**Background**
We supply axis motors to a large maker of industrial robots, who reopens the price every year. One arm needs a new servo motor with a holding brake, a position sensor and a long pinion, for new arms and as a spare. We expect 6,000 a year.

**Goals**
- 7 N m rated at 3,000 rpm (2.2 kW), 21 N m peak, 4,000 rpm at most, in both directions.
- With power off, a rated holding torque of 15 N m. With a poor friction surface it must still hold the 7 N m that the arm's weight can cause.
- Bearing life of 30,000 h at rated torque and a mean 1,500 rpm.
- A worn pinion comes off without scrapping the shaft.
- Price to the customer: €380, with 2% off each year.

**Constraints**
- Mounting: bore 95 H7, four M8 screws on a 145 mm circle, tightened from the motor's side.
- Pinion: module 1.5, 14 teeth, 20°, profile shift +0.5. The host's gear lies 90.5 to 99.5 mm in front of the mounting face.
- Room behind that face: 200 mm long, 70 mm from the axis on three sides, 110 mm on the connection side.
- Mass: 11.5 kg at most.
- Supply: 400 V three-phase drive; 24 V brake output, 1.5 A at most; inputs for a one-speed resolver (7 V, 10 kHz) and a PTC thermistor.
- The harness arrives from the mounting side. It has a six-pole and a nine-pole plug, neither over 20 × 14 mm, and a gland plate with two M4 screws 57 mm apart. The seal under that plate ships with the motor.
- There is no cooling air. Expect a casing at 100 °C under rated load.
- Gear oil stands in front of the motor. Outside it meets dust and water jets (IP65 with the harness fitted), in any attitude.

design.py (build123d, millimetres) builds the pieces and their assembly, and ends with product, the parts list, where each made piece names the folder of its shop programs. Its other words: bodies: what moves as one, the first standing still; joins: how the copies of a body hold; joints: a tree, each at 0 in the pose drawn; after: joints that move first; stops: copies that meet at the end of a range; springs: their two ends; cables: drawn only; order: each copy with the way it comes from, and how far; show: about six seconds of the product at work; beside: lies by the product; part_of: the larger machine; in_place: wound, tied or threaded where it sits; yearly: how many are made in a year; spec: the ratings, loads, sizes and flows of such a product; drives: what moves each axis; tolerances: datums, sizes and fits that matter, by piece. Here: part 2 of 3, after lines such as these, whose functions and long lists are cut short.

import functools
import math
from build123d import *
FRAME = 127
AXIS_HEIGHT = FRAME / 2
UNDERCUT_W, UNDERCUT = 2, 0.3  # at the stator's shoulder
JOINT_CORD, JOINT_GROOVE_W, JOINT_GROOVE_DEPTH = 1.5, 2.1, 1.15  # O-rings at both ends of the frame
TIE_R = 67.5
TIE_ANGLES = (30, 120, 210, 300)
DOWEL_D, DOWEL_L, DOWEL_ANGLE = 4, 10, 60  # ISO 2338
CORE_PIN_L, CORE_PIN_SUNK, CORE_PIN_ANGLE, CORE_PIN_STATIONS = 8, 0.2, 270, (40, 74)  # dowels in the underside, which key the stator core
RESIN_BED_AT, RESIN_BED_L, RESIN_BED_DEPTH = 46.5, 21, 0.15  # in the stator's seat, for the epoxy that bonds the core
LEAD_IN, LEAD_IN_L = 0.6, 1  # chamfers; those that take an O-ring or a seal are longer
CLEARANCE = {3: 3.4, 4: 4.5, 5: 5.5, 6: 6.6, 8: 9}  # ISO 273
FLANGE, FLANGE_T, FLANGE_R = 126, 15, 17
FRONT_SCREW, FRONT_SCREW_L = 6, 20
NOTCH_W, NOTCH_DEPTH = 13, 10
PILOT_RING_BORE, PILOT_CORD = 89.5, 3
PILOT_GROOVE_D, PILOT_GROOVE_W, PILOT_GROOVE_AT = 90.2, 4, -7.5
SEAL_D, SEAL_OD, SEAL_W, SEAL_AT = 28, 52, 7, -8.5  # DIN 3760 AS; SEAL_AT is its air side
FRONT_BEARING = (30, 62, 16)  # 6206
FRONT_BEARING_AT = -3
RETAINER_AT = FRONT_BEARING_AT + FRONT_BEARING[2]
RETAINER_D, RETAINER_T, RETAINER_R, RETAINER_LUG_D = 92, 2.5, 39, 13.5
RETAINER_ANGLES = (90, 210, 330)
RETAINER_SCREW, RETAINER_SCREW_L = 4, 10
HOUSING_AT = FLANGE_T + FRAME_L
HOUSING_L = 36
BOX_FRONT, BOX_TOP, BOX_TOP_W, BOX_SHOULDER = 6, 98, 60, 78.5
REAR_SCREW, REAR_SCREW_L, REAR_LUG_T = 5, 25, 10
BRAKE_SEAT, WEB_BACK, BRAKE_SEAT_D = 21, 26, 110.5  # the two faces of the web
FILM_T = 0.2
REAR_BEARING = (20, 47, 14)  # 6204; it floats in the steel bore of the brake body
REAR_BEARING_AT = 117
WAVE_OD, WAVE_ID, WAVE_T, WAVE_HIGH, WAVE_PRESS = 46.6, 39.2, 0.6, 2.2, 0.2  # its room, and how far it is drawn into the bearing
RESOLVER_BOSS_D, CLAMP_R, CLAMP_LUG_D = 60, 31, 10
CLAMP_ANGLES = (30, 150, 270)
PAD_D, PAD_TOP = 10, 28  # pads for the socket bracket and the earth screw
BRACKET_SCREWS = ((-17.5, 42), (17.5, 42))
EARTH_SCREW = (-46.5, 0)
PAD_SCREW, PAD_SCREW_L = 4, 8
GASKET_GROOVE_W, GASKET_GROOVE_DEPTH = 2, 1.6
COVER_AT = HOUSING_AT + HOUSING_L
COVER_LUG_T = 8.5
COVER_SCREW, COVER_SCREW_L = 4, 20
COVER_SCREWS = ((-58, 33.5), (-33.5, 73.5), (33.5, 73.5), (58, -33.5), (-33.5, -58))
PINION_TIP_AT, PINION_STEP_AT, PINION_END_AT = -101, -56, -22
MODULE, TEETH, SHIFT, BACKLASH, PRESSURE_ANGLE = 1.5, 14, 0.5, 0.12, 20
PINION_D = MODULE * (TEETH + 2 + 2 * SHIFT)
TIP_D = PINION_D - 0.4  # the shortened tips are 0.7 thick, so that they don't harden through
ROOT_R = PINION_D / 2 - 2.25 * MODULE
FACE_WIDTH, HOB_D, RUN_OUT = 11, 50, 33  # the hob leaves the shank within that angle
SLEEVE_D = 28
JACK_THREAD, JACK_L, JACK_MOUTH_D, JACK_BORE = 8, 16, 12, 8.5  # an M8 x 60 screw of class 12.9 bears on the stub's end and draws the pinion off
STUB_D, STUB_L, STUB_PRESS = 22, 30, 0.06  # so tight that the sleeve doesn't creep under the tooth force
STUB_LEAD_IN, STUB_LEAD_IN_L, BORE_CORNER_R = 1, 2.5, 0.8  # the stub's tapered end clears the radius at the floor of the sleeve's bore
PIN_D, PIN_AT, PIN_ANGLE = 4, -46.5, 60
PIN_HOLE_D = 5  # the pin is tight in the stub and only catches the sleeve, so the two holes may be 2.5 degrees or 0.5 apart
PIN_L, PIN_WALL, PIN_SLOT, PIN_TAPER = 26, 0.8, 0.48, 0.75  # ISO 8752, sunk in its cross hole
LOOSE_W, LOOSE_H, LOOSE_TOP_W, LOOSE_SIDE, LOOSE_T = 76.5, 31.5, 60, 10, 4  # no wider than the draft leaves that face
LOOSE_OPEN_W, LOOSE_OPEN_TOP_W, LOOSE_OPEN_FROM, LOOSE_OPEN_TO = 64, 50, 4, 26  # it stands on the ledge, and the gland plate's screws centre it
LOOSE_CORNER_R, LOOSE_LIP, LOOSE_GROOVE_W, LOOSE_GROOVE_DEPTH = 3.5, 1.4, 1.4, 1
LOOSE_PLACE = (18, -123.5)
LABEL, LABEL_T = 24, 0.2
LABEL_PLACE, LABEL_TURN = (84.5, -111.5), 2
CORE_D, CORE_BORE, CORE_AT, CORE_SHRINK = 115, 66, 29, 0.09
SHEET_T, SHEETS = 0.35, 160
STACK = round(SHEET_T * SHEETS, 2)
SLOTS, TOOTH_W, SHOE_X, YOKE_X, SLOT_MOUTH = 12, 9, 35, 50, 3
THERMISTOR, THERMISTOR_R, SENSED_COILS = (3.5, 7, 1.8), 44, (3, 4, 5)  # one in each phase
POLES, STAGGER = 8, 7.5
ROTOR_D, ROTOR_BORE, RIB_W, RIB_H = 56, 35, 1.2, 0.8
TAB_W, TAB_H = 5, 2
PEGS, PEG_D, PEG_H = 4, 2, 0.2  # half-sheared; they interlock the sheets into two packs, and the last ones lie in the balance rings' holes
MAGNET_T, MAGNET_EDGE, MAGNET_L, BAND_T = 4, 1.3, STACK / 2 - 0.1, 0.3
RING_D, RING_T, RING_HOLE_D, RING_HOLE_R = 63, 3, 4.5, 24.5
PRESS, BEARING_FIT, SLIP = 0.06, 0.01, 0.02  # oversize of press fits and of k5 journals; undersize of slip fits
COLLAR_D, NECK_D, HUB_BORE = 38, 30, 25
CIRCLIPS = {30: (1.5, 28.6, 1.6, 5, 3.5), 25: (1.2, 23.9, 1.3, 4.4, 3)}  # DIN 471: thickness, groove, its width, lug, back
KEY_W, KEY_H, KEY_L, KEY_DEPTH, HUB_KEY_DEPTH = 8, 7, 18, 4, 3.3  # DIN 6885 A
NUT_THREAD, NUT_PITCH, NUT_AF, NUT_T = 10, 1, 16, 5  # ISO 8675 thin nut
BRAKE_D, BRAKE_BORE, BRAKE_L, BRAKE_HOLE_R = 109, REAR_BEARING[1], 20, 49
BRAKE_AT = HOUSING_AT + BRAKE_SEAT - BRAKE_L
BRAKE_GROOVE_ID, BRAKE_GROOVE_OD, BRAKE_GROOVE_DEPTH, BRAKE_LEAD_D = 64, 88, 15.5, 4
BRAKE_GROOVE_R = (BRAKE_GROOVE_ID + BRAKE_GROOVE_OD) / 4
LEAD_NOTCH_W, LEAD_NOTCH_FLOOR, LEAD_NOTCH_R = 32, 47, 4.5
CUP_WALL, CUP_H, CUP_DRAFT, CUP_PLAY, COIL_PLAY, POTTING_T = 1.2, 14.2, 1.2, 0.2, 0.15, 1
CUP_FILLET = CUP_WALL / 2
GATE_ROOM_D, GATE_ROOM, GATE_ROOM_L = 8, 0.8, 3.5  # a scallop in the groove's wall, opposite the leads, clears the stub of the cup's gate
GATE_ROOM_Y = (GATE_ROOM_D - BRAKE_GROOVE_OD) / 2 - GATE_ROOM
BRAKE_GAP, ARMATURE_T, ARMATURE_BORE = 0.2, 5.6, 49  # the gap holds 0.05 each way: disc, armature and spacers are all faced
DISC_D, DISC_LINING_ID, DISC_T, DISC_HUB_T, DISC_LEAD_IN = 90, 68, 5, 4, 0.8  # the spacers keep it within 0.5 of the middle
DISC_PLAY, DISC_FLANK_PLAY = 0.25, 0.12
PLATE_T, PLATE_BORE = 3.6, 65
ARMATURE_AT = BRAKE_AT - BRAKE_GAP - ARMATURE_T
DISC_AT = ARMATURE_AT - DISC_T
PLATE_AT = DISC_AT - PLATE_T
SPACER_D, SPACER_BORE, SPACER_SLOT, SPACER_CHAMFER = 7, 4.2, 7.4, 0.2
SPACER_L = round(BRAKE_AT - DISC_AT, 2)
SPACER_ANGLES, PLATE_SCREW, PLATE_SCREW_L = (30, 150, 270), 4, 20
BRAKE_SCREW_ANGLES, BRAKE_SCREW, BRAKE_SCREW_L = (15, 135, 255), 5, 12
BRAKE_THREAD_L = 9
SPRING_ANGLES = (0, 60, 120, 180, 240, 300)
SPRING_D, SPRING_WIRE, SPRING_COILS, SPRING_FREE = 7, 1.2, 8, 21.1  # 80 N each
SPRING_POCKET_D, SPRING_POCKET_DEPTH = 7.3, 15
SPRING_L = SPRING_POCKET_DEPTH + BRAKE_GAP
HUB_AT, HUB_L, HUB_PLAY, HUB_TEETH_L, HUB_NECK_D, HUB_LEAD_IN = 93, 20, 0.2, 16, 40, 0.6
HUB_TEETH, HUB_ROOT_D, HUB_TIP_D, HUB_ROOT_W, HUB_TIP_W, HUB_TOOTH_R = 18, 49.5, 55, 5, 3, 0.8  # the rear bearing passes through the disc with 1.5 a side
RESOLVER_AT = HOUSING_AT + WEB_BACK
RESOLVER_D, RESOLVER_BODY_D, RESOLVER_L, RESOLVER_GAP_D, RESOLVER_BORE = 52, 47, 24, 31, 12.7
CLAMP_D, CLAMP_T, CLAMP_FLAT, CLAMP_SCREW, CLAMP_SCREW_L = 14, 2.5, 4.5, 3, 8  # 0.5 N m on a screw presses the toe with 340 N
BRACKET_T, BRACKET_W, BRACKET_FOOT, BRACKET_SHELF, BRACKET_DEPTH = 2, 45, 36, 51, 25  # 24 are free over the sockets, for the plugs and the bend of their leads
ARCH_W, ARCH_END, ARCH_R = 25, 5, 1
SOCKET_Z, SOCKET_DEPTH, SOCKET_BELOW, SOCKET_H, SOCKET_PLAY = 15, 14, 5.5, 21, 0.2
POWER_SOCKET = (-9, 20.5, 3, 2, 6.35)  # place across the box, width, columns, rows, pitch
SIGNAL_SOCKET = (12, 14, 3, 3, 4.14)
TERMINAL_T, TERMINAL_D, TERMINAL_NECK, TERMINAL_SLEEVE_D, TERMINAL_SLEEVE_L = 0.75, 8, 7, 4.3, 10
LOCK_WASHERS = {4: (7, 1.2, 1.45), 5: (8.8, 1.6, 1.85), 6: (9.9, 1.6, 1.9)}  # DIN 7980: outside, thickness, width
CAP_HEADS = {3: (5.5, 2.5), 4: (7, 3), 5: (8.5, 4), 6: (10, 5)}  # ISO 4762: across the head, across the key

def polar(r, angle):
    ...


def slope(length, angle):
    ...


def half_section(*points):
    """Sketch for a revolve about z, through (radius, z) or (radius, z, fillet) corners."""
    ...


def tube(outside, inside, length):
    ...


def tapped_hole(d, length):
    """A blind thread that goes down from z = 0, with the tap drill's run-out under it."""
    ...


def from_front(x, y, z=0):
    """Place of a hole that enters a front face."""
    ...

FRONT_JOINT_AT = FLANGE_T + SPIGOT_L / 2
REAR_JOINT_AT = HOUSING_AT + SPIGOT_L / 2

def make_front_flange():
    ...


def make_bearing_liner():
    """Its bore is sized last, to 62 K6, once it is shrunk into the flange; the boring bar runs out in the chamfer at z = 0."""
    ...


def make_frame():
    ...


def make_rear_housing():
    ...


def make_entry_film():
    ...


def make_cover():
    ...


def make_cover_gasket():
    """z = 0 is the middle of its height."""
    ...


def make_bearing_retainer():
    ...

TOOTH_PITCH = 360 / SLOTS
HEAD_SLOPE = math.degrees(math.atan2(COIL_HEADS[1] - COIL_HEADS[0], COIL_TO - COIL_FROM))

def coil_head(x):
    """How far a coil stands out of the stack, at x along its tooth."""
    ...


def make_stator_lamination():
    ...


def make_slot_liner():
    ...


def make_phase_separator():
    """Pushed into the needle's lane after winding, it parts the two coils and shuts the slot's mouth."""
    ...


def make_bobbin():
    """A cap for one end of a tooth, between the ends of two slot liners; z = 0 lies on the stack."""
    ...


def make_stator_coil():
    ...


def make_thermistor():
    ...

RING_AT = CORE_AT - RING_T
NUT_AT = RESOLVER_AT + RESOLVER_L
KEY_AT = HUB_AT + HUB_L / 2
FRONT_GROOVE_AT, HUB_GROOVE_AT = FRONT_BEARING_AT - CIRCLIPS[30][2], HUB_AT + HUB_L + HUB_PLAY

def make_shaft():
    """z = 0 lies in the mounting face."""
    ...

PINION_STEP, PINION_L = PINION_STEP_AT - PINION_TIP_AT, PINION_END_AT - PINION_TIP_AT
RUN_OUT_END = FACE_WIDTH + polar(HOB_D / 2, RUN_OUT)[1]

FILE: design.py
def tooth_gap():
    """The space between two involute teeth, on the x axis."""
    alpha = math.radians(PRESSURE_ANGLE)
    pitch_r = MODULE * TEETH / 2
    base_r, out_r = pitch_r * math.cos(alpha), PINION_D / 2 + 0.2
    width = MODULE * (math.pi / 2 - 2 * SHIFT * math.tan(alpha)) + BACKLASH

    def half_angle(r):
        a = math.acos(min(1, base_r / r))
        return math.degrees(width / 2 / pitch_r - (math.tan(alpha) - alpha) + math.tan(a) - a)

    flank = [polar(r, half_angle(r)) for r in (base_r + (out_r - base_r) * (k / 5) ** 1.5 for k in range(6))]
    with BuildSketch() as gap:
        with BuildLine():
            Polyline((ROOT_R, 0), (ROOT_R, polar(ROOT_R, half_angle(base_r))[1]), flank[0])
            Spline(*flank)
            Polyline(flank[-1], (out_r + 1, flank[-1][1]), (out_r + 1, 0))
            mirror(about=Plane.XZ)
        make_face()
    return gap.sketch


def make_pinion():
    step, end = PINION_STEP, PINION_L
    hob_axis = Axis((ROOT_R + HOB_D / 2, 0, FACE_WIDTH), (0, 1, 0))
    with BuildPart() as gap:
        extrude(tooth_gap(), amount=FACE_WIDTH, dir=(0, 0, 1))
        revolve(Pos(0, 0, FACE_WIDTH) * tooth_gap(), hob_axis, RUN_OUT)  # the hob's run-out
    with BuildPart() as pinion:
        revolve(half_section(
            (JACK_THREAD / 2, (JACK_MOUTH_D - JACK_THREAD) / 2), (JACK_MOUTH_D / 2, 0), (TIP_D / 2 - 2 * LEAD_IN, 0), (TIP_D / 2, 2 * LEAD_IN), (TIP_D / 2, FACE_WIDTH),
            (PINION_D / 2, RUN_OUT_END), (PINION_D / 2, step), (SLEEVE_D / 2 - LEAD_IN, step), (SLEEVE_D / 2, step + LEAD_IN),
            (SLEEVE_D / 2, end - LEAD_IN), (SLEEVE_D / 2 - LEAD_IN, end), (STUB_D / 2 + LEAD_IN, end), (STUB_D / 2, end - LEAD_IN), (STUB_D / 2, end - STUB_L, BORE_CORNER_R),
            (JACK_BORE / 2, end - STUB_L), (JACK_BORE / 2, JACK_L), (JACK_THREAD / 2, JACK_L - slope((JACK_BORE - JACK_THREAD) / 2, 20))), Axis.Z)
        with PolarLocations(0, TEETH):
            add(gap.part, mode=Mode.SUBTRACT)
        with Locations(Location((0, 0, PIN_AT - PINION_TIP_AT), (0, 90, 0))):
            Hole(PIN_HOLE_D / 2)
    return pinion.part


PEG_PLACES = [polar(RING_HOLE_R, (k + 0.5) * 360 / PEGS) for k in range(PEGS)]


def rotor_outline():
    """The ribs stand half the stagger off the tab, so the two packs are of the same sheet, back to back."""
    with BuildSketch() as outline:
        Circle(ROTOR_D / 2)
        with PolarLocations(ROTOR_D / 2, POLES, STAGGER / 2):
            Rectangle(2 * RIB_H, RIB_W)
        Circle(ROTOR_BORE / 2, mode=Mode.SUBTRACT)
        with Locations((ROTOR_BORE / 2, 0)):
            Rectangle(2 * TAB_H, TAB_W)
    return outline.sketch


def make_rotor_lamination():
    with BuildPart() as sheet:
        extrude(rotor_outline(), amount=SHEET_T)
        with Locations(*PEG_PLACES):
            Cylinder(PEG_D / 2, SHEET_T + PEG_H, align=(Align.CENTER, Align.CENTER, Align.MIN))
            Cylinder(PEG_D / 2, PEG_H, align=(Align.CENTER, Align.CENTER, Align.MIN), mode=Mode.SUBTRACT)
    return sheet.part


def make_magnet():
    r = ROTOR_D / 2
    foot, edge = (polar(size, 180 / POLES - math.degrees(math.asin((RIB_W / 2 + 0.05) / size))) for size in (r, r + MAGNET_EDGE))
    with BuildPart() as magnet:
        with BuildSketch():
            with BuildLine():
                ThreePointArc((foot[0], -foot[1]), (r, 0), foot)
                Line(foot, edge)
                ThreePointArc(edge, (r + MAGNET_T, 0), (edge[0], -edge[1]))
                Line((edge[0], -edge[1]), (foot[0], -foot[1]))
            make_face()
        extrude(amount=MAGNET_L, dir=(0, 0, 1))
    return magnet.part


def make_magnet_band():
    return tube(ROTOR_D + 2 * (MAGNET_T + BAND_T), ROTOR_D + 2 * MAGNET_T, STACK)


def make_balance_ring():
    with BuildPart() as ring:
        add(tube(RING_D, ROTOR_BORE, RING_T))
        with PolarLocations(RING_HOLE_R, POLES):  # take the balancing putty
            Hole(RING_HOLE_D / 2)
    return ring.part


# ---------------------------------------------------------------- brake


def brake_outline(bore):
    """A ring with the notch through which the stator's leads pass."""
    with BuildSketch() as outline:
        Circle(BRAKE_D / 2)
        Circle(bore / 2, mode=Mode.SUBTRACT)
        with Locations((0, LEAD_NOTCH_FLOOR)):
            RectangleRounded(LEAD_NOTCH_W, LEAD_NOTCH_W, LEAD_NOTCH_R, align=(Align.CENTER, Align.MIN), mode=Mode.SUBTRACT)
    return outline.sketch


def make_brake_body():
    """z = 0 is the pole face. The bore, 47 G6, is the rear bearing's seat."""
    with BuildPart() as body:
        extrude(brake_outline(BRAKE_BORE), amount=BRAKE_L)
        chamfer(body.edges().filter_by(GeomType.CIRCLE).filter_by(lambda edge: edge.is_closed), LEAD_IN)
        add(tube(BRAKE_GROOVE_OD, BRAKE_GROOVE_ID, BRAKE_GROOVE_DEPTH), mode=Mode.SUBTRACT)
        with Locations((0, BRAKE_GROOVE_R)):
            Hole(BRAKE_LEAD_D / 2)
        with Locations(from_front(0, GATE_ROOM_Y)):
            Hole(GATE_ROOM_D / 2, GATE_ROOM_L)
        with Locations(*[from_front(*polar(BRAKE_HOLE_R, a)) for a in SPRING_ANGLES]):
            Hole(SPRING_POCKET_D / 2, SPRING_POCKET_DEPTH)
        with Locations(*[from_front(*polar(BRAKE_HOLE_R, a)) for a in SPACER_ANGLES]):
            add(tapped_hole(PLATE_SCREW, BRAKE_THREAD_L), mode=Mode.SUBTRACT)
        with Locations(*[(*polar(BRAKE_HOLE_R, a), BRAKE_L) for a in BRAKE_SCREW_ANGLES]):
            add(tapped_hole(BRAKE_SCREW, BRAKE_THREAD_L), mode=Mode.SUBTRACT)
    return body.part


CUP_IN, CUP_OUT = BRAKE_GROOVE_ID / 2 + CUP_PLAY, BRAKE_GROOVE_OD / 2 - CUP_PLAY
CUP_LEAN = slope(CUP_H, CUP_DRAFT)


def cup_room(play=0):
    """Section of the channel in the coil cup; with play, of the coil."""
    inner, outer = CUP_IN + CUP_WALL + play, CUP_OUT - CUP_WALL - play
    return half_section((inner + CUP_LEAN, CUP_WALL, CUP_FILLET), (outer - CUP_LEAN, CUP_WALL, CUP_FILLET), (outer, CUP_H), (inner, CUP_H))


def make_coil_cup():
    heel = CUP_FILLET + CUP_WALL
    with BuildPart() as cup:
        revolve(half_section((CUP_IN + CUP_LEAN, 0, heel), (CUP_OUT - CUP_LEAN, 0, heel), (CUP_OUT, CUP_H), (CUP_IN, CUP_H)), Axis.Z)
        revolve(cup_room(), Axis.Z, mode=Mode.SUBTRACT)
        with Locations((BRAKE_GROOVE_R, 0)):
            Hole(BRAKE_LEAD_D / 2)
    return cup.part


def make_brake_coil():
    with BuildPart() as coil:
        revolve(cup_room(COIL_PLAY), Axis.Z)
    return coil.part


def make_potting():
    return tube(BRAKE_GROOVE_OD, BRAKE_GROOVE_ID, POTTING_T)


def make_armature():
    with BuildPart() as armature:
        with BuildSketch():
            add(brake_outline(ARMATURE_BORE))
            with PolarLocations(BRAKE_HOLE_R + SPACER_SLOT, len(SPACER_ANGLES), SPACER_ANGLES[0]):  # the spacers take the braking torque
                SlotCenterToCenter(2 * SPACER_SLOT, SPACER_SLOT, mode=Mode.SUBTRACT)
        extrude(amount=ARMATURE_T)
    return armature.part


def make_brake_plate():
    with BuildPart() as plate:
        extrude(brake_outline(PLATE_BORE), amount=PLATE_T)
        with Locations(*[polar(BRAKE_HOLE_R, a) for a in SPACER_ANGLES]):
            Hole(CLEARANCE[PLATE_SCREW] / 2)
    return plate.part


def make_brake_spacer():
    with BuildPart() as spacer:
        add(tube(SPACER_D, SPACER_BORE, SPACER_L))
        chamfer(spacer.edges().filter_by(GeomType.CIRCLE).group_by(SortBy.RADIUS)[-1], SPACER_CHAMFER)
    return spacer.part


def make_brake_spring():
    return tube(SPRING_D, SPRING_D - 2 * SPRING_WIRE, SPRING_L)


def hub_teeth(play=0, flank_play=0):
    """Outline of the hub's teeth; with play, of the friction disc's bore."""
    with BuildSketch() as teeth:
        corners = []
        for k in range(HUB_TEETH):
            for d, width, side in ((HUB_ROOT_D, HUB_ROOT_W, -1), (HUB_TIP_D, HUB_TIP_W, -1), (HUB_TIP_D, HUB_TIP_W, 1), (HUB_ROOT_D, HUB_ROOT_W, 1)):
                corners.append(polar(d / 2 + play, k * 360 / HUB_TEETH + side * math.degrees(math.asin((width + 2 * flank_play) / d))))
        Polygon(*corners, align=None)
        fillet(teeth.vertices(), HUB_TOOTH_R)
    return teeth.sketch


def hub_bore():
    with BuildSketch() as bore:
        Circle(HUB_BORE / 2)
        Rectangle(HUB_BORE / 2 + HUB_KEY_DEPTH, KEY_W, align=(Align.MIN, Align.CENTER))
    return bore.sketch


def toothed_ring():
    """The hub's teeth, chamfered at the end that enters the disc."""
    with BuildPart() as ring:
        extrude(hub_teeth(), amount=HUB_TEETH_L, dir=(0, 0, 1))
        chamfer(ring.edges().group_by(Axis.Z)[-1], HUB_LEAD_IN)
    return ring.part


def make_brake_hub():
    with BuildPart() as hub:
        add(toothed_ring())
        Cylinder(HUB_NECK_D / 2, HUB_L, align=(Align.CENTER, Align.CENTER, Align.MIN))
        extrude(hub_bore(), amount=HUB_L, mode=Mode.SUBTRACT)
    return hub.part


def make_friction_disc(stock=0):
    """z = 0 is the middle of its thickness; its teeth taper, so that they find the hub's."""
    lining_r, tooth_r, face, web = DISC_LINING_ID / 2, HUB_ROOT_D / 2, DISC_T / 2, DISC_HUB_T / 2
    side = [(0, web - DISC_LEAD_IN), (tooth_r, web - DISC_LEAD_IN), (tooth_r + 2 * DISC_LEAD_IN, web), (lining_r - face + web, web),
            (lining_r + stock, face + stock), (DISC_D / 2, face + stock)]
    with BuildPart() as disc:
        revolve(half_section(*[(r, -z) for r, z in side], *reversed(side)), Axis.Z)
        extrude(hub_teeth(DISC_PLAY, DISC_FLANK_PLAY), amount=DISC_T, both=True, mode=Mode.SUBTRACT)
    return disc.part


# ---------------------------------------------------------------- resolver and connections


def make_resolver_stator():
    collar = HOUSING_L - WEB_BACK
    with BuildPart() as stator:
        revolve(half_section((RESOLVER_GAP_D / 2, 0), ((RESOLVER_D - SLIP) / 2 - 0.3, 0), ((RESOLVER_D - SLIP) / 2, 0.3), ((RESOLVER_D - SLIP) / 2, collar),
                             (RESOLVER_BODY_D / 2, collar), (RESOLVER_BODY_D / 2, RESOLVER_L - 0.5), (RESOLVER_BODY_D / 2 - 0.5, RESOLVER_L), (RESOLVER_GAP_D / 2, RESOLVER_L)), Axis.Z)
    return stator.part


def make_resolver_rotor():
    with BuildPart() as rotor:
        add(tube(RESOLVER_GAP_D - 0.6, RESOLVER_BORE, RESOLVER_L))
        chamfer(rotor.edges().filter_by(GeomType.CIRCLE).group_by(SortBy.RADIUS)[-1], 0.5)
    return rotor.part


def make_resolver_clamp():
    """Half a turn brings its flat to the resolver, which then comes out."""
    with BuildPart() as clamp:
        with BuildSketch():
            Circle(CLAMP_D / 2)
            with Locations((CLAMP_FLAT, 0)):
                Rectangle(CLAMP_D, CLAMP_D, align=(Align.MIN, Align.CENTER), mode=Mode.SUBTRACT)
            Circle(CLEARANCE[CLAMP_SCREW] / 2, mode=Mode.SUBTRACT)
        extrude(amount=CLAMP_T)
    return clamp.part


def make_socket_bracket():
    """z = 0 lies on the housing's pads."""
    top = BRACKET_SHELF + BRACKET_T
    with BuildPart() as bracket:
        with BuildSketch(Plane.YZ) as side:
            Polygon((BRACKET_FOOT, 0), (top, 0), (top, BRACKET_DEPTH), (BRACKET_SHELF, BRACKET_DEPTH), (BRACKET_SHELF, BRACKET_T), (BRACKET_FOOT, BRACKET_T), align=None)
            fillet(side.vertices().sort_by_distance((top, 0, 0))[0], 2 * BRACKET_T)
            fillet(side.vertices().sort_by_distance((BRACKET_SHELF, BRACKET_T, 0))[0], BRACKET_T)
        extrude(amount=BRACKET_W / 2, both=True)
        with BuildSketch(Plane.XZ.offset(-top)):  # way for the leads, which leaves two legs
            with Locations((0, ARCH_END)):
                RectangleRounded(ARCH_W, ARCH_W, ARCH_R, align=(Align.CENTER, Align.MAX))
        extrude(amount=top, mode=Mode.SUBTRACT)
        fillet(bracket.edges().filter_by(Axis.Z).group_by(Axis.Y)[0] + bracket.edges().filter_by(Axis.Y).group_by(Axis.Z)[-1], BRACKET_T)
        with Locations(*BRACKET_SCREWS):
            Hole(CLEARANCE[PAD_SCREW] / 2)
        with BuildSketch(Plane.XZ.offset(-top)):
            for x, width, *_ in (POWER_SOCKET, SIGNAL_SOCKET):
                with Locations((x, SOCKET_Z)):
                    RectangleRounded(width + SOCKET_PLAY, SOCKET_DEPTH + SOCKET_PLAY, 0.8)
        extrude(amount=BRACKET_T, mode=Mode.SUBTRACT)
    return bracket.part


def panel_socket(width, columns, rows, pitch):
    """A keyed panel socket: z = 0 lies on the shelf, the mouth points to +z, two latches catch under the shelf."""
    mouth, wall = SOCKET_H - SOCKET_BELOW, 1.1
    with BuildPart() as socket:
        with BuildSketch(Plane.XY.offset(-SOCKET_BELOW)):
            RectangleRounded(width, SOCKET_DEPTH, 0.8)
        extrude(amount=SOCKET_H)
        with BuildSketch():
            RectangleRounded(width + 2.4, SOCKET_DEPTH + 2.4, 1)
        extrude(amount=1.5)
        with BuildSketch(Plane.XZ):
            Polygon((width / 2, -BRACKET_T - 3), (width / 2 + 0.6, -BRACKET_T - 0.5), (width / 2 + 0.6, -BRACKET_T), (width / 2, -BRACKET_T), align=None)
            mirror(about=Plane.YZ)
        extrude(amount=2.5, both=True)
        with BuildSketch(Plane.XY.offset(mouth)):
            Rectangle(width - 2 * wall, SOCKET_DEPTH - 2 * wall)
            with Locations((pitch / 2, SOCKET_DEPTH / 2 - wall)):  # key
                Rectangle(1.2, 2, mode=Mode.SUBTRACT)
        extrude(amount=-12, mode=Mode.SUBTRACT)
        with BuildSketch(Plane.XY.offset(mouth - 12)):
            with GridLocations(pitch, pitch, columns, rows):
                Circle(pitch / 6)
        extrude(amount=9)
    return socket.part


def make_power_socket():
    return panel_socket(*POWER_SOCKET[1:])


def make_signal_socket():
    return panel_socket(*SIGNAL_SOCKET[1:])


def make_earth_terminal():
    with BuildPart() as terminal:
        with BuildSketch():
            Circle(TERMINAL_D / 2)
            Rectangle(TERMINAL_NECK + 2, 2.8, align=(Align.MIN, Align.CENTER))
            Circle(4.3 / 2, mode=Mode.SUBTRACT)
        extrude(amount=TERMINAL_T)
        with BuildSketch(Plane.YZ.offset(TERMINAL_NECK)):
            with Locations((0, TERMINAL_SLEEVE_D / 2 - 0.5)):
                Circle(TERMINAL_SLEEVE_D / 2)
        extrude(amount=TERMINAL_SLEEVE_L)
    return terminal.part


# ---------------------------------------------------------------- loose pieces


def box_gasket_outline(inset=0):
    with BuildSketch() as outline:
        Polygon((0, 0), (LOOSE_W / 2, 0), (LOOSE_W / 2, LOOSE_SIDE), (LOOSE_TOP_W / 2, LOOSE_H), (0, LOOSE_H), align=None)
        mirror(about=Plane.YZ)
        fillet(outline.vertices(), LOOSE_CORNER_R)
        if inset:
            offset(amount=-inset)
    return outline.sketch


def make_box_gasket():
    with BuildSketch() as opening:
        Polygon((0, LOOSE_OPEN_FROM), (LOOSE_OPEN_W / 2, LOOSE_OPEN_FROM), (LOOSE_OPEN_W / 2, LOOSE_SIDE - 2), (LOOSE_OPEN_TOP_W / 2, LOOSE_OPEN_TO), (0, LOOSE_OPEN_TO), align=None)
        mirror(about=Plane.YZ)
        fillet(opening.vertices(), 1.5)
    with BuildPart() as gasket:
        with BuildSketch():
            add(box_gasket_outline())
            add(opening.sketch, mode=Mode.SUBTRACT)
        extrude(amount=LOOSE_T)
        with BuildSketch(Plane.XY.offset(LOOSE_T)):  # the groove leaves two sealing lips
            add(box_gasket_outline(LOOSE_LIP))
            add(box_gasket_outline(LOOSE_LIP + LOOSE_GROOVE_W), mode=Mode.SUBTRACT)
        extrude(amount=-LOOSE_GROOVE_DEPTH, mode=Mode.SUBTRACT)
    return gasket.part


def make_warning_label():
    with BuildPart() as label:
        with BuildSketch():
            RectangleRounded(LABEL, LABEL, 0.5)
        extrude(amount=LABEL_T)
    return label.part


# ---------------------------------------------------------------- standard parts


@functools.cache
def cap_screw(d, length):
    head, key = CAP_HEADS[d]
    tip = min(0.12 * d, 0.6)
    with BuildPart() as screw:
        revolve(half_section((0, -length), (d / 2 - tip, -length), (d / 2, tip - length), (d / 2, 0), (head / 2, 0), (head / 2, 0.9 * d), (0.45 * head, d), (0, d)), Axis.Z)
        with BuildSketch(Plane.XY.offset(d)):
            RegularPolygon(key / 2, 6, major_radius=False)
        extrude(amount=-0.55 * d, mode=Mode.SUBTRACT)
    return screw.part


def button_screw(length):
    """ISO 7380 M4."""
    with BuildPart() as screw:
        with BuildSketch(Plane.XZ):
            with BuildLine():
                Polyline((1.55, 2.2), (0, 2.2), (0, -length), (1.55, -length), (2, 0.45 - length), (2, 0), (3.8, 0), (3.8, 0.33))
                ThreePointArc((3.8, 0.33), (2.85, 1.48), (1.55, 2.2))
            make_face()
        revolve(axis=Axis.Z)
        with BuildSketch(Plane.XY.offset(2.2)):
            RegularPolygon(1.25, 6, major_radius=False)
        extrude(amount=-1.3, mode=Mode.SUBTRACT)
    return screw.part


@functools.cache
def lock_washer(d):
    outside, thickness, width = LOCK_WASHERS[d]
    with BuildPart() as washer:
        add(tube(outside, outside - 2 * width, thickness))
        with Locations(Location((outside / 2, 0, thickness / 2), (30, 0, 0))):
            Box(outside / 2, 0.3, 4 * thickness, mode=Mode.SUBTRACT)
    return washer.part


def thin_nut():
    corner = NUT_AF / 2 / math.cos(math.pi / 6)
    with BuildPart() as nut:
        with BuildSketch():
            RegularPolygon(corner, 6)
        extrude(amount=NUT_T)
        revolve(half_section((NUT_THREAD / 2, 0), (NUT_AF / 2, 0), (corner + 0.1, 1), (corner + 0.1, NUT_T - 1), (NUT_AF / 2, NUT_T), (NUT_THREAD / 2, NUT_T)), Axis.Z, mode=Mode.INTERSECT)
    return nut.part


def dowel(length):
    with BuildPart() as pin:
        Cylinder(DOWEL_D / 2, length, align=(Align.CENTER, Align.CENTER, Align.MIN))
        chamfer(pin.edges().filter_by(GeomType.CIRCLE), 0.4)
    return pin.part


def spring_pin():
    """As driven in, with its slot nearly shut; z = 0 is its middle."""
    with BuildPart() as pin:
        bore_r, r, end = PIN_D / 2 - PIN_WALL, PIN_D / 2, PIN_L / 2
        side = [(bore_r, end), (r - PIN_WALL / 2, end), (r, end - PIN_TAPER)]
        revolve(half_section(*side, *[(x, -z) for x, z in reversed(side)]), Axis.Z)
        Box(PIN_SLOT, PIN_D, PIN_L, align=(Align.CENTER, Align.MIN, Align.CENTER), mode=Mode.SUBTRACT)
    return pin.part


def parallel_key():
    with BuildPart() as key:
        with BuildSketch():
            SlotOverall(KEY_L, KEY_W)
        extrude(amount=KEY_H)
        chamfer(key.faces().sort_by(Axis.Z)[0].edges() + key.faces().sort_by(Axis.Z)[-1].edges(), 0.3)
    return key.part


def circlip(d):
    thickness, groove_d, _, lug, back = CIRCLIPS[d]
    inner, gap, lug_w, eye = groove_d / 2, 4.2, 4, 2
    across = (gap + lug_w) / 2
    with BuildPart() as ring:
        with BuildSketch() as flat:
            with Locations((0, 0.2 * back)):
                Circle(inner + 0.8 * back)
            with Locations((-across, -0.6 * inner), (across, -0.6 * inner)):
                Rectangle(lug_w, inner + lug, align=(Align.CENTER, Align.MAX))
            Circle(inner + lug, mode=Mode.INTERSECT)
            Circle(inner, mode=Mode.SUBTRACT)
            Rectangle(gap, inner + 2 * lug, align=(Align.CENTER, Align.MAX), mode=Mode.SUBTRACT)
            fillet(flat.vertices(), 0.15 * back)
            down = math.sqrt((inner + lug - eye) ** 2 - across**2)
            with Locations((-across, -down), (across, -down)):
                Circle(eye / 2, mode=Mode.SUBTRACT)
        extrude(amount=thickness)
    return ring.part


def ball_track(bore, outside, width, play=0):
    with BuildSketch(Plane.XZ) as track:
        with Locations(((bore + outside) / 4, width / 2)):
            Circle(0.15 * (outside - bore) + play)
    return track.sketch


def inner_ring(bore, outside, width):
    with BuildPart() as ring:
        add(tube(bore + 0.3 * (outside - bore), bore, width))
        chamfer(ring.edges().filter_by(GeomType.CIRCLE).group_by(SortBy.RADIUS)[0], 0.5)
        revolve(ball_track(bore, outside, width, 0.01), Axis.Z, mode=Mode.SUBTRACT)
    return ring.part


def outer_ring(bore, outside, width):
    """With the row of balls and both seals, which lie below its faces."""
    lip, land, r = (bore + 0.3 * (outside - bore)) / 2 + 0.05, (outside - 0.28 * (outside - bore)) / 2, outside / 2
    with BuildPart() as ring:
        revolve(half_section((lip, 0.5), (land, 0.5), (land, 0), (r - 0.5, 0), (r, 0.5), (r, width - 0.5), (r - 0.5, width), (land, width),
                             (land, width - 0.5), (lip, width - 0.5)), Axis.Z)
        revolve(ball_track(bore, outside, width), Axis.Z)
    return ring.part


def wave_washer():
    wave = (WAVE_HIGH + WAVE_PRESS - WAVE_T) / 2
    rims = [Edge.make_spline([(*polar(d / 2, a), wave + wave * math.cos(math.radians(3 * a))) for a in range(0, 360, 10)], periodic=True) for d in (WAVE_ID, WAVE_OD)]
    with BuildPart() as washer:
        extrude(Face.make_surface_from_curves(*rims), amount=WAVE_T, dir=(0, 0, 1))
    return washer.part


def shaft_seal():
    """z = 0 is the air side; the sprung lip faces the oil."""
    r, h, w = SEAL_D / 2, (SEAL_OD - SEAL_D) / 2, SEAL_W
    ring = [(0.93, 0), (1, 0.1), (1, 0.9), (0.93, 1), (0.76, 1), (0.72, 0.95), (0.72, 0.28)]
    lips = [(0.3, 0.28), (0.25, 0.42), (0.3, 0.56), (0.41, 0.62), (0.41, 0.72), (0.36, 0.8), (0.36, 0.88), (0.3, 0.95), (0.23, 0.95), (0, 0.72),
            (0.2, 0.28), (0.2, 0.18), (0, 0.1), (0, 0.04), (0.22, 0)]
    with BuildPart() as seal:
        revolve(half_section(*[(r + a * h, b * w) for a, b in ring], *[(r + a * w, b * w) for a, b in lips]), Axis.Z)
    return seal.part


def o_ring(bore, cord):
    with BuildPart() as ring:
        Torus((bore + cord) / 2, cord / 2)
    return ring.part


# ---------------------------------------------------------------- assembly


def at(station, turn=0, r=0, forward=False):
    """Place of a piece on the shaft's axis, or r from it; forward: its z points to the pinion."""
    return Pos(station, 0, AXIS_HEIGHT) * Plane.YZ.location * Rot(0, 0, turn) * Pos(r, 0, 0) * Rot(180 * forward, 0, 0)


TOOTH_ANGLES = [k * TOOTH_PITCH for k in range(SLOTS)]
MAGNET_ROWS = [(CORE_AT + row * STACK / 2 + 0.05, (k + 0.5) * 360 / POLES + (row - 0.5) * STAGGER) for row in (0, 1) for k in range(POLES)]
CORE_END_AT, PACK = CORE_AT + STACK, SHEETS // 2
PAD_AT = HOUSING_AT + PAD_TOP
FRONT_RING_BORE, REAR_RING_BORE = 112, 115

if __name__ == "__main__":
    stator_sheet, rotor_sheet, bobbin, coil, separator = make_stator_lamination(), make_rotor_lamination(), make_bobbin(), make_stator_coil(), make_phase_separator()
    magnet, balance_ring, spring, spacer, clamp = make_magnet(), make_balance_ring(), make_brake_spring(), make_brake_spacer(), make_resolver_clamp()
    slot_liner, thermistor = make_slot_liner(), make_thermistor()
    retainer_screw, plate_screw, pin, core_pin = button_screw(RETAINER_SCREW_L), button_screw(PLATE_SCREW_L), dowel(DOWEL_L), dowel(CORE_PIN_L)
    shelf = at(PAD_AT) * Pos(0, BRACKET_SHELF + BRACKET_T, SOCKET_Z) * Rot(-90, 0, 0)
    assembly = Compound(children=[
        at(FLANGE_T) * make_frame(),  # Frame-1
        at(0) * make_front_flange(),  # Front flange-1
        at(HOUSING_AT) * make_rear_housing(),  # Rear housing-1
        at(HOUSING_AT + BOX_FRONT - FILM_T) * make_entry_film(),  # Entry film-1
        at(COVER_AT - GASKET_GROOVE_DEPTH / 2) * make_cover_gasket(),  # Cover gasket-1
        at(COVER_AT) * make_cover(),  # Cover-1
        at(PILOT_GROOVE_AT) * o_ring(PILOT_RING_BORE, PILOT_CORD),  # Pilot O-ring-1

        at(FRONT_JOINT_AT) * o_ring(FRONT_RING_BORE, JOINT_CORD),  # Front O-ring-1
        at(REAR_JOINT_AT) * o_ring(REAR_RING_BORE, JOINT_CORD),  # Rear O-ring-1
        *[at(station - DOWEL_L / 2, DOWEL_ANGLE, TIE_R) * pin for station in (FLANGE_T, HOUSING_AT)],  # Dowel
        *[at(station, CORE_PIN_ANGLE, FRAME / 2 - CORE_PIN_SUNK) * Rot(0, -90, 0) * core_pin for station in CORE_PIN_STATIONS],  # Core pin
        *[at(NOTCH_DEPTH, a, TIE_R, forward=True) * lock_washer(FRONT_SCREW) for a in TIE_ANGLES],  # Front washer
        *[at(NOTCH_DEPTH - LOCK_WASHERS[FRONT_SCREW][1], a, TIE_R, forward=True) * cap_screw(FRONT_SCREW, FRONT_SCREW_L) for a in TIE_ANGLES],  # Front screw
        *[at(HOUSING_AT + REAR_LUG_T, a, TIE_R) * lock_washer(REAR_SCREW) for a in TIE_ANGLES],  # Rear washer
        *[at(HOUSING_AT + REAR_LUG_T + LOCK_WASHERS[REAR_SCREW][1], a, TIE_R) * cap_screw(REAR_SCREW, REAR_SCREW_L) for a in TIE_ANGLES],  # Rear screw
        *[at(COVER_AT + COVER_LUG_T) * Pos(x, y) * cap_screw(COVER_SCREW, COVER_SCREW_L) for x, y in COVER_SCREWS],  # Cover screw
        at(SEAL_AT, forward=True) * shaft_seal(),  # Shaft seal-1
        at(FRONT_BEARING_AT) * make_bearing_liner(),  # Bearing liner-1
        at(FRONT_BEARING_AT) * outer_ring(*FRONT_BEARING),  # Front bearing outer ring-1
        at(FRONT_BEARING_AT) * inner_ring(*FRONT_BEARING),  # Front bearing inner ring-1
        at(RETAINER_AT) * make_bearing_retainer(),  # Bearing retainer-1
        *[at(RETAINER_AT + RETAINER_T, a, RETAINER_R) * retainer_screw for a in RETAINER_ANGLES],  # Retainer screw
        at(REAR_BEARING_AT) * outer_ring(*REAR_BEARING),  # Rear bearing outer ring-1
        at(REAR_BEARING_AT) * inner_ring(*REAR_BEARING),  # Rear bearing inner ring-1
        at(REAR_BEARING_AT + REAR_BEARING[2] - WAVE_PRESS) * wave_washer(),  # Wave washer-1
        *[at(CORE_AT + k * SHEET_T) * stator_sheet for k in range(SHEETS)],  # Stator lamination
        *[at(CORE_AT + STACK / 2, a + TOOTH_PITCH / 2) * slot_liner for a in TOOTH_ANGLES],  # Slot liner
        *[at(station, a, forward=station == CORE_AT) * bobbin for station in (CORE_AT, CORE_END_AT) for a in TOOTH_ANGLES],  # Bobbin
        *[at(CORE_AT + STACK / 2, a) * coil for a in TOOTH_ANGLES],  # Stator coil
        *[at(CORE_AT + STACK / 2, a + TOOTH_PITCH / 2) * separator for a in TOOTH_ANGLES],  # Phase separator
        *[at(CORE_END_AT + coil_head(THERMISTOR_R), TOOTH_ANGLES[k - 1], THERMISTOR_R) * Rot(0, -HEAD_SLOPE, 0) * thermistor for k in SENSED_COILS],  # Thermistor
        at(0) * make_shaft(),  # Shaft-1
        at(PINION_TIP_AT, PIN_ANGLE) * make_pinion(),  # Pinion-1
        at(PIN_AT, PIN_ANGLE) * Rot(0, 90, 0) * spring_pin(),  # Pinion pin-1
        at(FRONT_BEARING_AT - CIRCLIPS[30][0]) * circlip(30),  # Bearing circlip-1
        *[at(station) * balance_ring for station in (RING_AT, CORE_END_AT)],  # Balance ring
        *[at(CORE_AT + (k + (k < PACK)) * SHEET_T, forward=k < PACK) * rotor_sheet for k in range(SHEETS)],  # Rotor lamination
        *[at(station, a) * magnet for station, a in MAGNET_ROWS],  # Magnet
        at(CORE_AT) * make_magnet_band(),  # Magnet band-1
        at(KEY_AT, 0, HUB_BORE / 2 - KEY_DEPTH) * Rot(0, 90, 0) * parallel_key(),  # Key-1
        at(HUB_AT) * make_brake_hub(),  # Brake hub-1
        at(HUB_GROOVE_AT) * circlip(25),  # Hub circlip-1
        at(DISC_AT + DISC_T / 2) * make_friction_disc(),  # Friction disc-1
        at(BRAKE_AT) * make_brake_body(),  # Brake body-1
        at(BRAKE_AT + BRAKE_GROOVE_DEPTH, 90, forward=True) * make_coil_cup(),  # Coil cup-1
        at(BRAKE_AT + BRAKE_GROOVE_DEPTH, 90, forward=True) * make_brake_coil(),  # Brake coil-1
        at(BRAKE_AT + BRAKE_GROOVE_DEPTH - CUP_H, forward=True) * make_potting(),  # Potting-1
        *[at(BRAKE_AT - BRAKE_GAP, a, BRAKE_HOLE_R) * spring for a in SPRING_ANGLES],  # Brake spring
        at(ARMATURE_AT) * make_armature(),  # Armature-1
        *[at(DISC_AT, a, BRAKE_HOLE_R) * spacer for a in SPACER_ANGLES],  # Brake spacer
        at(PLATE_AT) * make_brake_plate(),  # Brake plate-1
        *[at(PLATE_AT, a, BRAKE_HOLE_R, forward=True) * plate_screw for a in SPACER_ANGLES],  # Plate screw
        *[at(HOUSING_AT + WEB_BACK, a, BRAKE_HOLE_R) * cap_screw(BRAKE_SCREW, BRAKE_SCREW_L) for a in BRAKE_SCREW_ANGLES],  # Brake screw
        at(RESOLVER_AT) * make_resolver_stator(),  # Resolver stator-1
        at(RESOLVER_AT) * make_resolver_rotor(),  # Resolver rotor-1
        at(NUT_AT) * thin_nut(),  # Resolver nut-1
        *[at(HOUSING_AT + HOUSING_L, a, CLAMP_R) * clamp for a in CLAMP_ANGLES],  # Resolver clamp
        *[at(HOUSING_AT + HOUSING_L + CLAMP_T, a, CLAMP_R) * cap_screw(CLAMP_SCREW, CLAMP_SCREW_L) for a in CLAMP_ANGLES],  # Clamp screw
        at(PAD_AT) * make_socket_bracket(),  # Socket bracket-1
        *[at(PAD_AT + BRACKET_T) * Pos(x, y) * cap_screw(PAD_SCREW, PAD_SCREW_L) for x, y in BRACKET_SCREWS],  # Bracket screw
        shelf * Pos(POWER_SOCKET[0], 0) * make_power_socket(),  # Power socket-1
        shelf * Pos(SIGNAL_SOCKET[0], 0) * make_signal_socket(),  # Signal socket-1
        at(PAD_AT) * Pos(*EARTH_SCREW) * Rot(0, 0, 90) * make_earth_terminal(),  # Earth terminal-1
        at(PAD_AT + TERMINAL_T) * Pos(*EARTH_SCREW) * lock_washer(PAD_SCREW),  # Earth washer-1
        at(PAD_AT + TERMINAL_T + LOCK_WASHERS[PAD_SCREW][1]) * Pos(*EARTH_SCREW) * cap_screw(PAD_SCREW, PAD_SCREW_L),  # Earth screw-1
        Pos(*LOOSE_PLACE) * make_box_gasket(),  # Box gasket-1
        Pos(*LABEL_PLACE) * Rot(0, 0, LABEL_TURN) * make_warning_label(),  # Warning label-1
    ])


def copies(name, last, first=1):
    return [f"{name}-{k}" for k in range(first, last + 1)]


def across(angle):
    """Direction away from the shaft at that angle."""
    return [0, *polar(1, angle)]


def spot(station, x, y):
    """A point of the product from a station and a place in the motor's section."""
    return [station, x, AXIS_HEIGHT + y]


FRONT, REAR, UP = [-1, 0, 0], [1, 0, 0], [0, 0, 1]


def put(names, way, travel):
    return {"put": [names] if isinstance(names, str) else names, "from": way, "travel": travel}


def lead(d, colour, *points):
    """A fixed lead through (station, x, y, direction) points."""
    return {"d": d, "finish": colour, "through": [["stator", spot(*p[:3]), list(p[3])] for p in points]}


SOCKET_AT, SOCKET_FOOT = PAD_AT + SOCKET_Z, BRACKET_SHELF + BRACKET_T - SOCKET_BELOW


def pole(socket, column, row):
    """Where a lead enters a socket from below."""
    x, _, columns, rows, pitch = socket
    return SOCKET_AT + (row - (rows - 1) / 2) * pitch, x + (column - (columns - 1) / 2) * pitch, SOCKET_FOOT, UP


def on_head(r, angle, rise, way):
    """A point of a lead over the rear coil heads."""
    return CORE_END_AT + coil_head(r) + rise, *polar(r, angle), way


def thermistor_end(coil, side, lead_in=False, aside=0):
    """Where a lead leaves a thermistor, or comes to it, at the end that lies toward the next coil (side 1) or the one before (-1)."""
    angle = TOOTH_ANGLES[coil - 1]
    way = [0, *polar(-side if lead_in else side, angle + 90)]
    return on_head(THERMISTOR_R + aside, angle + side * math.degrees(THERMISTOR[1] / 2 / THERMISTOR_R), THERMISTOR[2] / 2, way)


def link(start, sweep, r):
    """Winding wire in glass sleeving, from the rear head of one coil to that of another, sweep degrees further on."""
    def point(angle, rise, climb):
        return on_head(r, angle, rise, [climb, *polar(1, angle + 90)])
    steps = max(2, round(sweep / 30) + 1)
    over = [start + 12 + (sweep - 24) * k / (steps - 1) for k in range(steps)]
    return lead(1.4, "#d8cf9c plastic", point(start + 2, 0, 0.6), *[point(a, 2.6, 0) for a in over], point(start + sweep - 2, 0, -0.6))


ORANGE = "#f0740f paint"
FRONT_BEARING_NAME = "deep groove ball bearing 6206-2RS C3, 30 x 62 x 16"
REAR_BEARING_NAME = "deep groove ball bearing 6204-2RS C3, 20 x 47 x 14"
RESOLVER_NAME = "brushless resolver, size 21, one speed, 7 V 10 kHz"
BONDED_SHEETS = copies("Stator lamination", round((RESIN_BED_AT + RESIN_BED_L - CORE_AT) / SHEET_T), round((RESIN_BED_AT - CORE_AT) / SHEET_T) + 1)


def made(name, material, finish, **more):
    return {name: {"folder": name.lower().replace(" ", "_"), "material": material, "finish": finish, **more}}


def bought(name, sold_as, material, finish, grams, **more):
    return {name: {"bought": sold_as, "material": material, "finish": finish, "grams": grams, **more}}


def screw(name, d, length, finish="blackened steel"):
    return {name: {"bought": f"ISO4762 M{d}x{length}", "finish": finish}}


product = {
    "name": "Robot servo motor with pinion",
    "yearly": 6000,
    "part_of": "industrial robot arm",
    "pieces": {
        **made("Frame", "aluminium 6063-T6", ORANGE),
        **made("Front flange", "aluminium A356", "aluminium"),  # face and pilot are bare, but the rim is painted orange
        **made("Rear housing", "aluminium A356", ORANGE),
        **made("Cover", "aluminium A380", ORANGE),
        **made("Cover gasket", "rubber NBR", "black rubber"),
        **made("Entry film", "PET", ORANGE),
        **made("Bearing liner", "structural steel S355", "bright steel"),
        **made("Bearing retainer", "structural steel S355", "zinc steel"),
        **made("Stator lamination", "electrical steel M270-35A", "dark grey steel"),
        **made("Bobbin", "PPS-GF40", "black plastic"),
        # liners and separators are of polyester film faced with aramid paper, class H
        **made("Slot liner", "PET", "white plastic", flexible=True),
        **made("Phase separator", "PET", "white plastic", flexible=True),
        **made("Shaft", "alloy steel 42CrMo4", "bright steel"),
        **made("Pinion", "case-hardening steel 16MnCr5", "bright steel"),
        **made("Rotor lamination", "electrical steel M270-35A", "dark grey steel"),
        **made("Balance ring", "stainless steel 304", "stainless steel"),
        **made("Brake hub", "sintered steel", "steel"),
        **made("Friction disc", "bakelite", "#5a5148 plastic"),  # a moulded brake lining: phenolic resin with aramid and mineral fibre, friction 0.4 on steel
        **made("Brake body", "mild steel S235", "zinc steel"),
        **made("Coil cup", "PPS-GF40", "black plastic"),
        **made("Brake spring", "spring steel", "spring steel"),
        **made("Armature", "mild steel S235", "steel"),
        **made("Brake spacer", "free-cutting steel 11SMnPb30", "steel"),
        **made("Brake plate", "mild steel S235", "steel"),
        **made("Resolver clamp", "structural steel S355", "zinc steel"),
        **made("Socket bracket", "galvanised steel DX51D", "zinc steel"),
        **made("Box gasket", "rubber NBR", "black rubber"),
        **made("Warning label", "PET", "#f0dc14 plastic"),
        **bought("Stator coil", "enamelled copper wire 0.85, class H, 62 turns wound in place", "copper", "copper", 50),
        **bought("Brake coil", "air-core coil of self-bonding copper wire 0.4, 600 turns, 24 V 29 W", "copper", "copper", 161),
        **bought("Potting", "epoxy potting resin", "epoxy resin", "#3a2a1a plastic", 4),  # it also fills the play round cup and coil and holds the leads
        **bought("Magnet", "sintered NdFeB segment magnet N38UH, 21 x 4 x 28, nickel plated", "NdFeB", "nickel", 14),
        **bought("Magnet band", "resin-impregnated glass banding tape 0.3", "glass fibre", "#d8cf9c plastic", 6),
        **bought("Thermistor", "bead of a triple PTC thermistor 155 C, DIN 44082", "ceramic", "blue plastic", 0.3),
        **bought("Front bearing outer ring", FRONT_BEARING_NAME, "bearing steel 100Cr6", "bright steel", 145),
        **bought("Front bearing inner ring", FRONT_BEARING_NAME, "bearing steel 100Cr6", "bright steel", 55),
        **bought("Rear bearing outer ring", REAR_BEARING_NAME, "bearing steel 100Cr6", "bright steel", 78),
        **bought("Rear bearing inner ring", REAR_BEARING_NAME, "bearing steel 100Cr6", "bright steel", 30),
        **bought("Wave washer", "wave spring washer for bearing 6204, 46.6 x 39.2 x 0.6, 3.5 high, 90 N at 2.2", "spring steel", "bright steel", 2.3, flexible=True),
        **bought("Shaft seal", "rotary shaft seal 28 x 52 x 7, type AS, FKM", "rubber FKM", "#4a3028 rubber", 22),
        **bought("Bearing circlip", "shaft circlip DIN 471 30 x 1.5, groove 28.6 x 1.6", "spring steel", "blackened spring steel", 3.2, flexible=True),
        **bought("Hub circlip", "shaft circlip DIN 471 25 x 1.2, groove 23.9 x 1.3", "spring steel", "blackened spring steel", 1.8, flexible=True),
        **bought("Pinion pin", "slotted spring pin ISO 8752 4 x 26, heavy duty", "spring steel", "blackened spring steel", 1.5),
        **bought("Key", "parallel key DIN6885 A 8 x 7 x 18, steel C45", "steel C45", "bright steel", 7),
        **bought("Resolver stator", RESOLVER_NAME, "stainless steel", "stainless steel", 170),
        **bought("Resolver rotor", RESOLVER_NAME, "steel", "copper", 80),
        **bought("Power socket", "keyed panel socket, 6 poles, pitch 6.35, 600 V 19 A", "PA66 V0", "white plastic", 7),
        **bought("Signal socket", "keyed panel socket, 9 poles, pitch 4.14, 250 V 5 A", "PA66 V0", "white plastic", 4),
        **bought("Earth terminal", "crimp ring terminal M4, 0.5-1.5 mm2", "copper, tinned", "tin", 0.7),
        **bought("Front washer", "spring lock washer M6, DIN 7980, square section, 6.1 x 9.9 x 1.6", "spring steel", ORANGE, 0.6),
        **bought("Rear washer", "spring lock washer M5, DIN 7980, square section, 5.1 x 8.8 x 1.6", "spring steel", ORANGE, 0.5),
        **bought("Earth washer", "spring lock washer M4, DIN 7980, square section, 4.1 x 7 x 1.2", "spring steel", "zinc steel", 0.2),
        "Pilot O-ring": {"bought": f"ORING {PILOT_RING_BORE}x{PILOT_CORD}", "material": "rubber NBR", "finish": "black rubber"},
        "Front O-ring": {"bought": f"ORING {FRONT_RING_BORE}x{JOINT_CORD}", "material": "rubber NBR", "finish": "black rubber"},
        "Rear O-ring": {"bought": f"ORING {REAR_RING_BORE}x{JOINT_CORD}", "material": "rubber NBR", "finish": "black rubber"},
        "Dowel": {"bought": f"ISO2338 {DOWEL_D}x{DOWEL_L}"},
        "Core pin": {"bought": f"ISO2338 {DOWEL_D}x{CORE_PIN_L}"},
        "Resolver nut": {"bought": f"ISO4035 M{NUT_THREAD}x{NUT_PITCH}"},  # with the fine thread it is sold as ISO 8675
        "Retainer screw": {"bought": f"ISO7380 M{RETAINER_SCREW}x{RETAINER_SCREW_L}", "finish": "blackened steel"},
        "Plate screw": {"bought": f"ISO7380 M{PLATE_SCREW}x{PLATE_SCREW_L}", "finish": "blackened steel"},
        **screw("Front screw", FRONT_SCREW, FRONT_SCREW_L, ORANGE),
        **screw("Rear screw", REAR_SCREW, REAR_SCREW_L, ORANGE),
        **screw("Cover screw", COVER_SCREW, COVER_SCREW_L, ORANGE),
        **screw("Brake screw", BRAKE_SCREW, BRAKE_SCREW_L),
        **screw("Clamp screw", CLAMP_SCREW, CLAMP_SCREW_L, "zinc steel"),
        **screw("Bracket screw", PAD_SCREW, PAD_SCREW_L, "zinc steel"),
        **screw("Earth screw", PAD_SCREW, PAD_SCREW_L, "zinc steel"),
    },
    "bodies": {
        "stator": ["Frame-1"],
        # the friction disc turns with the rotor, but also floats along the hub's teeth when the brake opens
        "rotor": ["Shaft-1", "Pinion-1", "Pinion pin-1", "Front bearing inner ring-1", "Rear bearing inner ring-1", "Bearing circlip-1", "Hub circlip-1", "Key-1", "Brake hub-1",
                  "Friction disc-1", "Magnet band-1", "Resolver rotor-1", "Resolver nut-1", *copies("Balance ring", 2), *copies("Magnet", 2 * POLES),
                  *copies("Rotor lamination", SHEETS)],
        "armature": ["Armature-1"],
    },
    "joins": [
        *[[f"Stator lamination-{k}", f"Stator lamination-{k + 1}", "weld"] for k in range(1, SHEETS)],
        # a bonded shrink fit: heat-curing epoxy for 180 C, in the resin bed, holds the core when the hot frame outgrows it; the sheets over the undercut are free
        *[[sheet, "Frame-1", "glue" if sheet in BONDED_SHEETS else "press"] for sheet in copies("Stator lamination", SHEETS - math.ceil(UNDERCUT_W / SHEET_T))],
        # these pins clock the core, and key it
        *[[pin, "Frame-1", "press"] for pin in copies("Core pin", len(CORE_PIN_STATIONS))],
        *[[f"Stator coil-{k}", f"Bobbin-{k + end}", "tie"] for k in range(1, SLOTS + 1) for end in (0, SLOTS)],
        # the impregnating resin
        *[[f"{paper}-{k}", f"Stator coil-{k}", "glue"] for paper in ("Slot liner", "Phase separator") for k in range(1, SLOTS + 1)],
        *[[f"Thermistor-{k + 1}", f"Stator coil-{coil}", "glue"] for k, coil in enumerate(SENSED_COILS)],
        *[[f"Rotor lamination-{k}", f"Rotor lamination-{k + 1}", "press"] for k in range(1, SHEETS) if k != PACK],  # peg in pit
        *[[piece, "Shaft-1", "press"] for piece in ("Pinion-1", "Pinion pin-1", "Front bearing inner ring-1", "Rear bearing inner ring-1", *copies("Balance ring", 2),
                                                    *copies("Rotor lamination", SHEETS))],
        # each magnet is bonded to all the sheets under it; one is listed
        *[[f"Magnet-{k + 1}", f"Rotor lamination-{SHEETS // 4 + k // POLES * SHEETS // 2}", "glue"] for k in range(2 * POLES)],
        *[["Magnet band-1", magnet, "tie"] for magnet in copies("Magnet", 2 * POLES)],
        ["Bearing circlip-1", "Shaft-1", "snap"],
        ["Hub circlip-1", "Shaft-1", "snap"],
        ["Shaft seal-1", "Front flange-1", "press"],
        ["Bearing liner-1", "Front flange-1", "press"],
        ["Cover gasket-1", "Rear housing-1", "press"],
        ["Entry film-1", "Rear housing-1", "glue"],  # self-adhesive; it peels off
        *[[pin, "Frame-1", "press"] for pin in copies("Dowel", 2)],
        ["Potting-1", "Brake body-1", "glue"],
        ["Potting-1", "Brake coil-1", "glue"],
        ["Potting-1", "Coil cup-1", "glue"],
        # medium-strength thread locker, which a key undoes, on all that has no lock washer
        *[[screw, into, "glue"] for name, count, into in (("Retainer screw", 3, "Front flange-1"), ("Plate screw", 3, "Brake body-1"), ("Brake screw", 3, "Brake body-1"),
                                                          ("Clamp screw", 3, "Rear housing-1"), ("Bracket screw", 2, "Rear housing-1"), ("Cover screw", 5, "Rear housing-1"),
                                                          ("Resolver nut", 1, "Shaft-1")) for screw in copies(name, count)],
        ["Power socket-1", "Socket bracket-1", "snap"],
        ["Signal socket-1", "Socket bracket-1", "snap"],
    ],
    "joints": [
        {"name": "rotor", "type": "hinge", "on": "stator", "moves": "rotor", "at": spot(0, 0, 0), "axis": REAR, "after": {"brake": BRAKE_GAP}},
        # the coil, hot and at 21.6 V, has 475 ampere-turns and pulls 1200 N across the new gap, 650 N across 0.4, and still opens a gap worn to 0.49
        {"name": "brake", "type": "slide", "on": "stator", "moves": "armature", "at": spot(ARMATURE_AT, 0, 0), "axis": REAR, "range": [0, BRAKE_GAP]},
    ],
    "stops": [
        {"joint": "brake", "at": 0, "between": ["Armature-1", "Friction disc-1"]},
        {"joint": "brake", "at": BRAKE_GAP, "between": ["Armature-1", "Brake body-1"]},
    ],
    "springs": [{"copy": f"Brake spring-{k + 1}", "from": ["stator", spot(BRAKE_AT + SPRING_POCKET_DEPTH, *polar(BRAKE_HOLE_R, a))],
                 "to": ["armature", spot(BRAKE_AT - BRAKE_GAP, *polar(BRAKE_HOLE_R, a))]} for k, a in enumerate(SPRING_ANGLES)],
    "drives": [
        # with warm magnets 5.2 A rated and 19 A peak; back-EMF 354 V at 4000 rpm, cold
        {"joint": "rotor", "by": ["Stator coil-1", "Magnet-1"], "rated": 7, "peak": 21, "speed": 24000, "brake": True},
    ],
    # Supply, all from the host arm's harness, which enters through the front of the box and plugs into the two sockets:
    #   400 V three-phase from the axis drive, which has the fuses and limits the current to 19 A: power socket U, V, W, 1.5 mm2 leads to coils 5, 4 and 3; the stop circuit cuts the drive
    #   earth: power socket, 1.5 mm2 green-yellow lead to a screw of its own in the rear housing
    #   24 V DC, 1.2 A from the brake output: power socket, two 0.5 mm2 leads to the brake coil; the stop circuit cuts it, and the springs close the brake
    #   7 V 10 kHz, 50 mA from the measuring board: signal socket, three twisted pairs in one sheath to the resolver
    #   thermistor input of the controller, 2.5 V: signal socket, two leads to the three PTC beads in series on coils 3, 4 and 5
    # The leads are laced to the rear coil heads and end in crimp contacts; lacing and contacts are left out
    "cables": [
        *[lead(2.2, colour, on_head(48.3, angle, -0.5, (1, -x / 12, 0.2)), (PLATE_AT + 4, x, 49.5, REAR), (RESOLVER_AT - 7, window_x, 49.5, REAR),
               (SOCKET_AT - 6, box_x, SOCKET_FOOT - 9, (1, lean, 0)), pole(POWER_SOCKET, column, 1))
          for colour, angle, x, window_x, box_x, lean, column in (("brown plastic", 112, -11, -8.5, -11.5, -0.3, 0), ("black plastic", 93, -2.5, -4.5, -6.5, -0.2, 1),
                                                                  ("grey plastic", 68, 11, 4.5, 1.5, -0.3, 2))],
        *[link(first + 90 * k, 90, r) for first, r in ((60, 37.8), (90, 39.3), (120, 40.8)) for k in range(3)],
        *[link(first, 30, 42.3) for first in (330, 0)],  # star point
        lead(2.2, "#8fb522 plastic", (PAD_AT + 1.65, EARTH_SCREW[0], TERMINAL_NECK + TERMINAL_SLEEVE_L, UP), (PAD_AT + 11, -31, 33, (0.3, 0.85, 0.3)), pole(POWER_SOCKET, 0, 0)),
        *[lead(1.4, colour, (BRAKE_AT + BRAKE_GROOVE_DEPTH - CUP_WALL, x, BRAKE_GROOVE_R, REAR), (PAD_AT, x, BRAKE_GROOVE_R, REAR), pole(POWER_SOCKET, column, 0))
          for colour, x, column in (("red plastic", -0.8, 1), ("blue plastic", 0.8, 2))],
        *[lead(1, "white plastic", thermistor_end(coil, 1, aside=-0.7), thermistor_end(coil + 1, -1, True, -0.7)) for coil in SENSED_COILS[:-1]],
        *[lead(1, "white plastic", thermistor_end(coil, side, aside=0.7), (PLATE_AT + 2, side * 5.5, 49, (1, 0, 0.3)), (BRAKE_AT, side * 4, 53, REAR),
               (RESOLVER_AT - 7, window_x, 52, (1, 0, -0.2)), (SOCKET_AT - 9, window_x + 1.5, SOCKET_FOOT - 5, REAR), pole(SIGNAL_SOCKET, column, 0))
          for coil, side, window_x, column in ((SENSED_COILS[0], 1, 9, 1), (SENSED_COILS[-1], -1, 7, 0))],
        lead(3.5, "grey plastic", (SOCKET_AT + 3, *polar(RESOLVER_BODY_D / 2, 70), across(70)), pole(SIGNAL_SOCKET, 1, 1.5)),
    ],
    "order": [
        {"group": "wound stator", "steps": [
            {"put": ["Stator lamination-1"]},
            *[put(sheet, REAR, 5) for sheet in copies("Stator lamination", SHEETS, 2)],
            put(copies("Slot liner", SLOTS), REAR, 60),
            put(copies("Bobbin", SLOTS), FRONT, 10),
            put(copies("Bobbin", 2 * SLOTS, SLOTS + 1), REAR, 10),
            *[{"put": [coil], "in_place": "wound"} for coil in copies("Stator coil", SLOTS)],
            put(copies("Phase separator", SLOTS), REAR, 75),
            put(copies("Thermistor", len(SENSED_COILS)), REAR, 10),
        ]},
        # the die presses each sheet onto the one before, and hands out whole packs
        *[{"group": name, "steps": [{"put": sheets[:1]}, *[put(sheet, REAR, 2) for sheet in sheets[1:]]]}
          for name, sheets in (("front pack", copies("Rotor lamination", PACK)), ("rear pack", copies("Rotor lamination", SHEETS, PACK + 1)))],
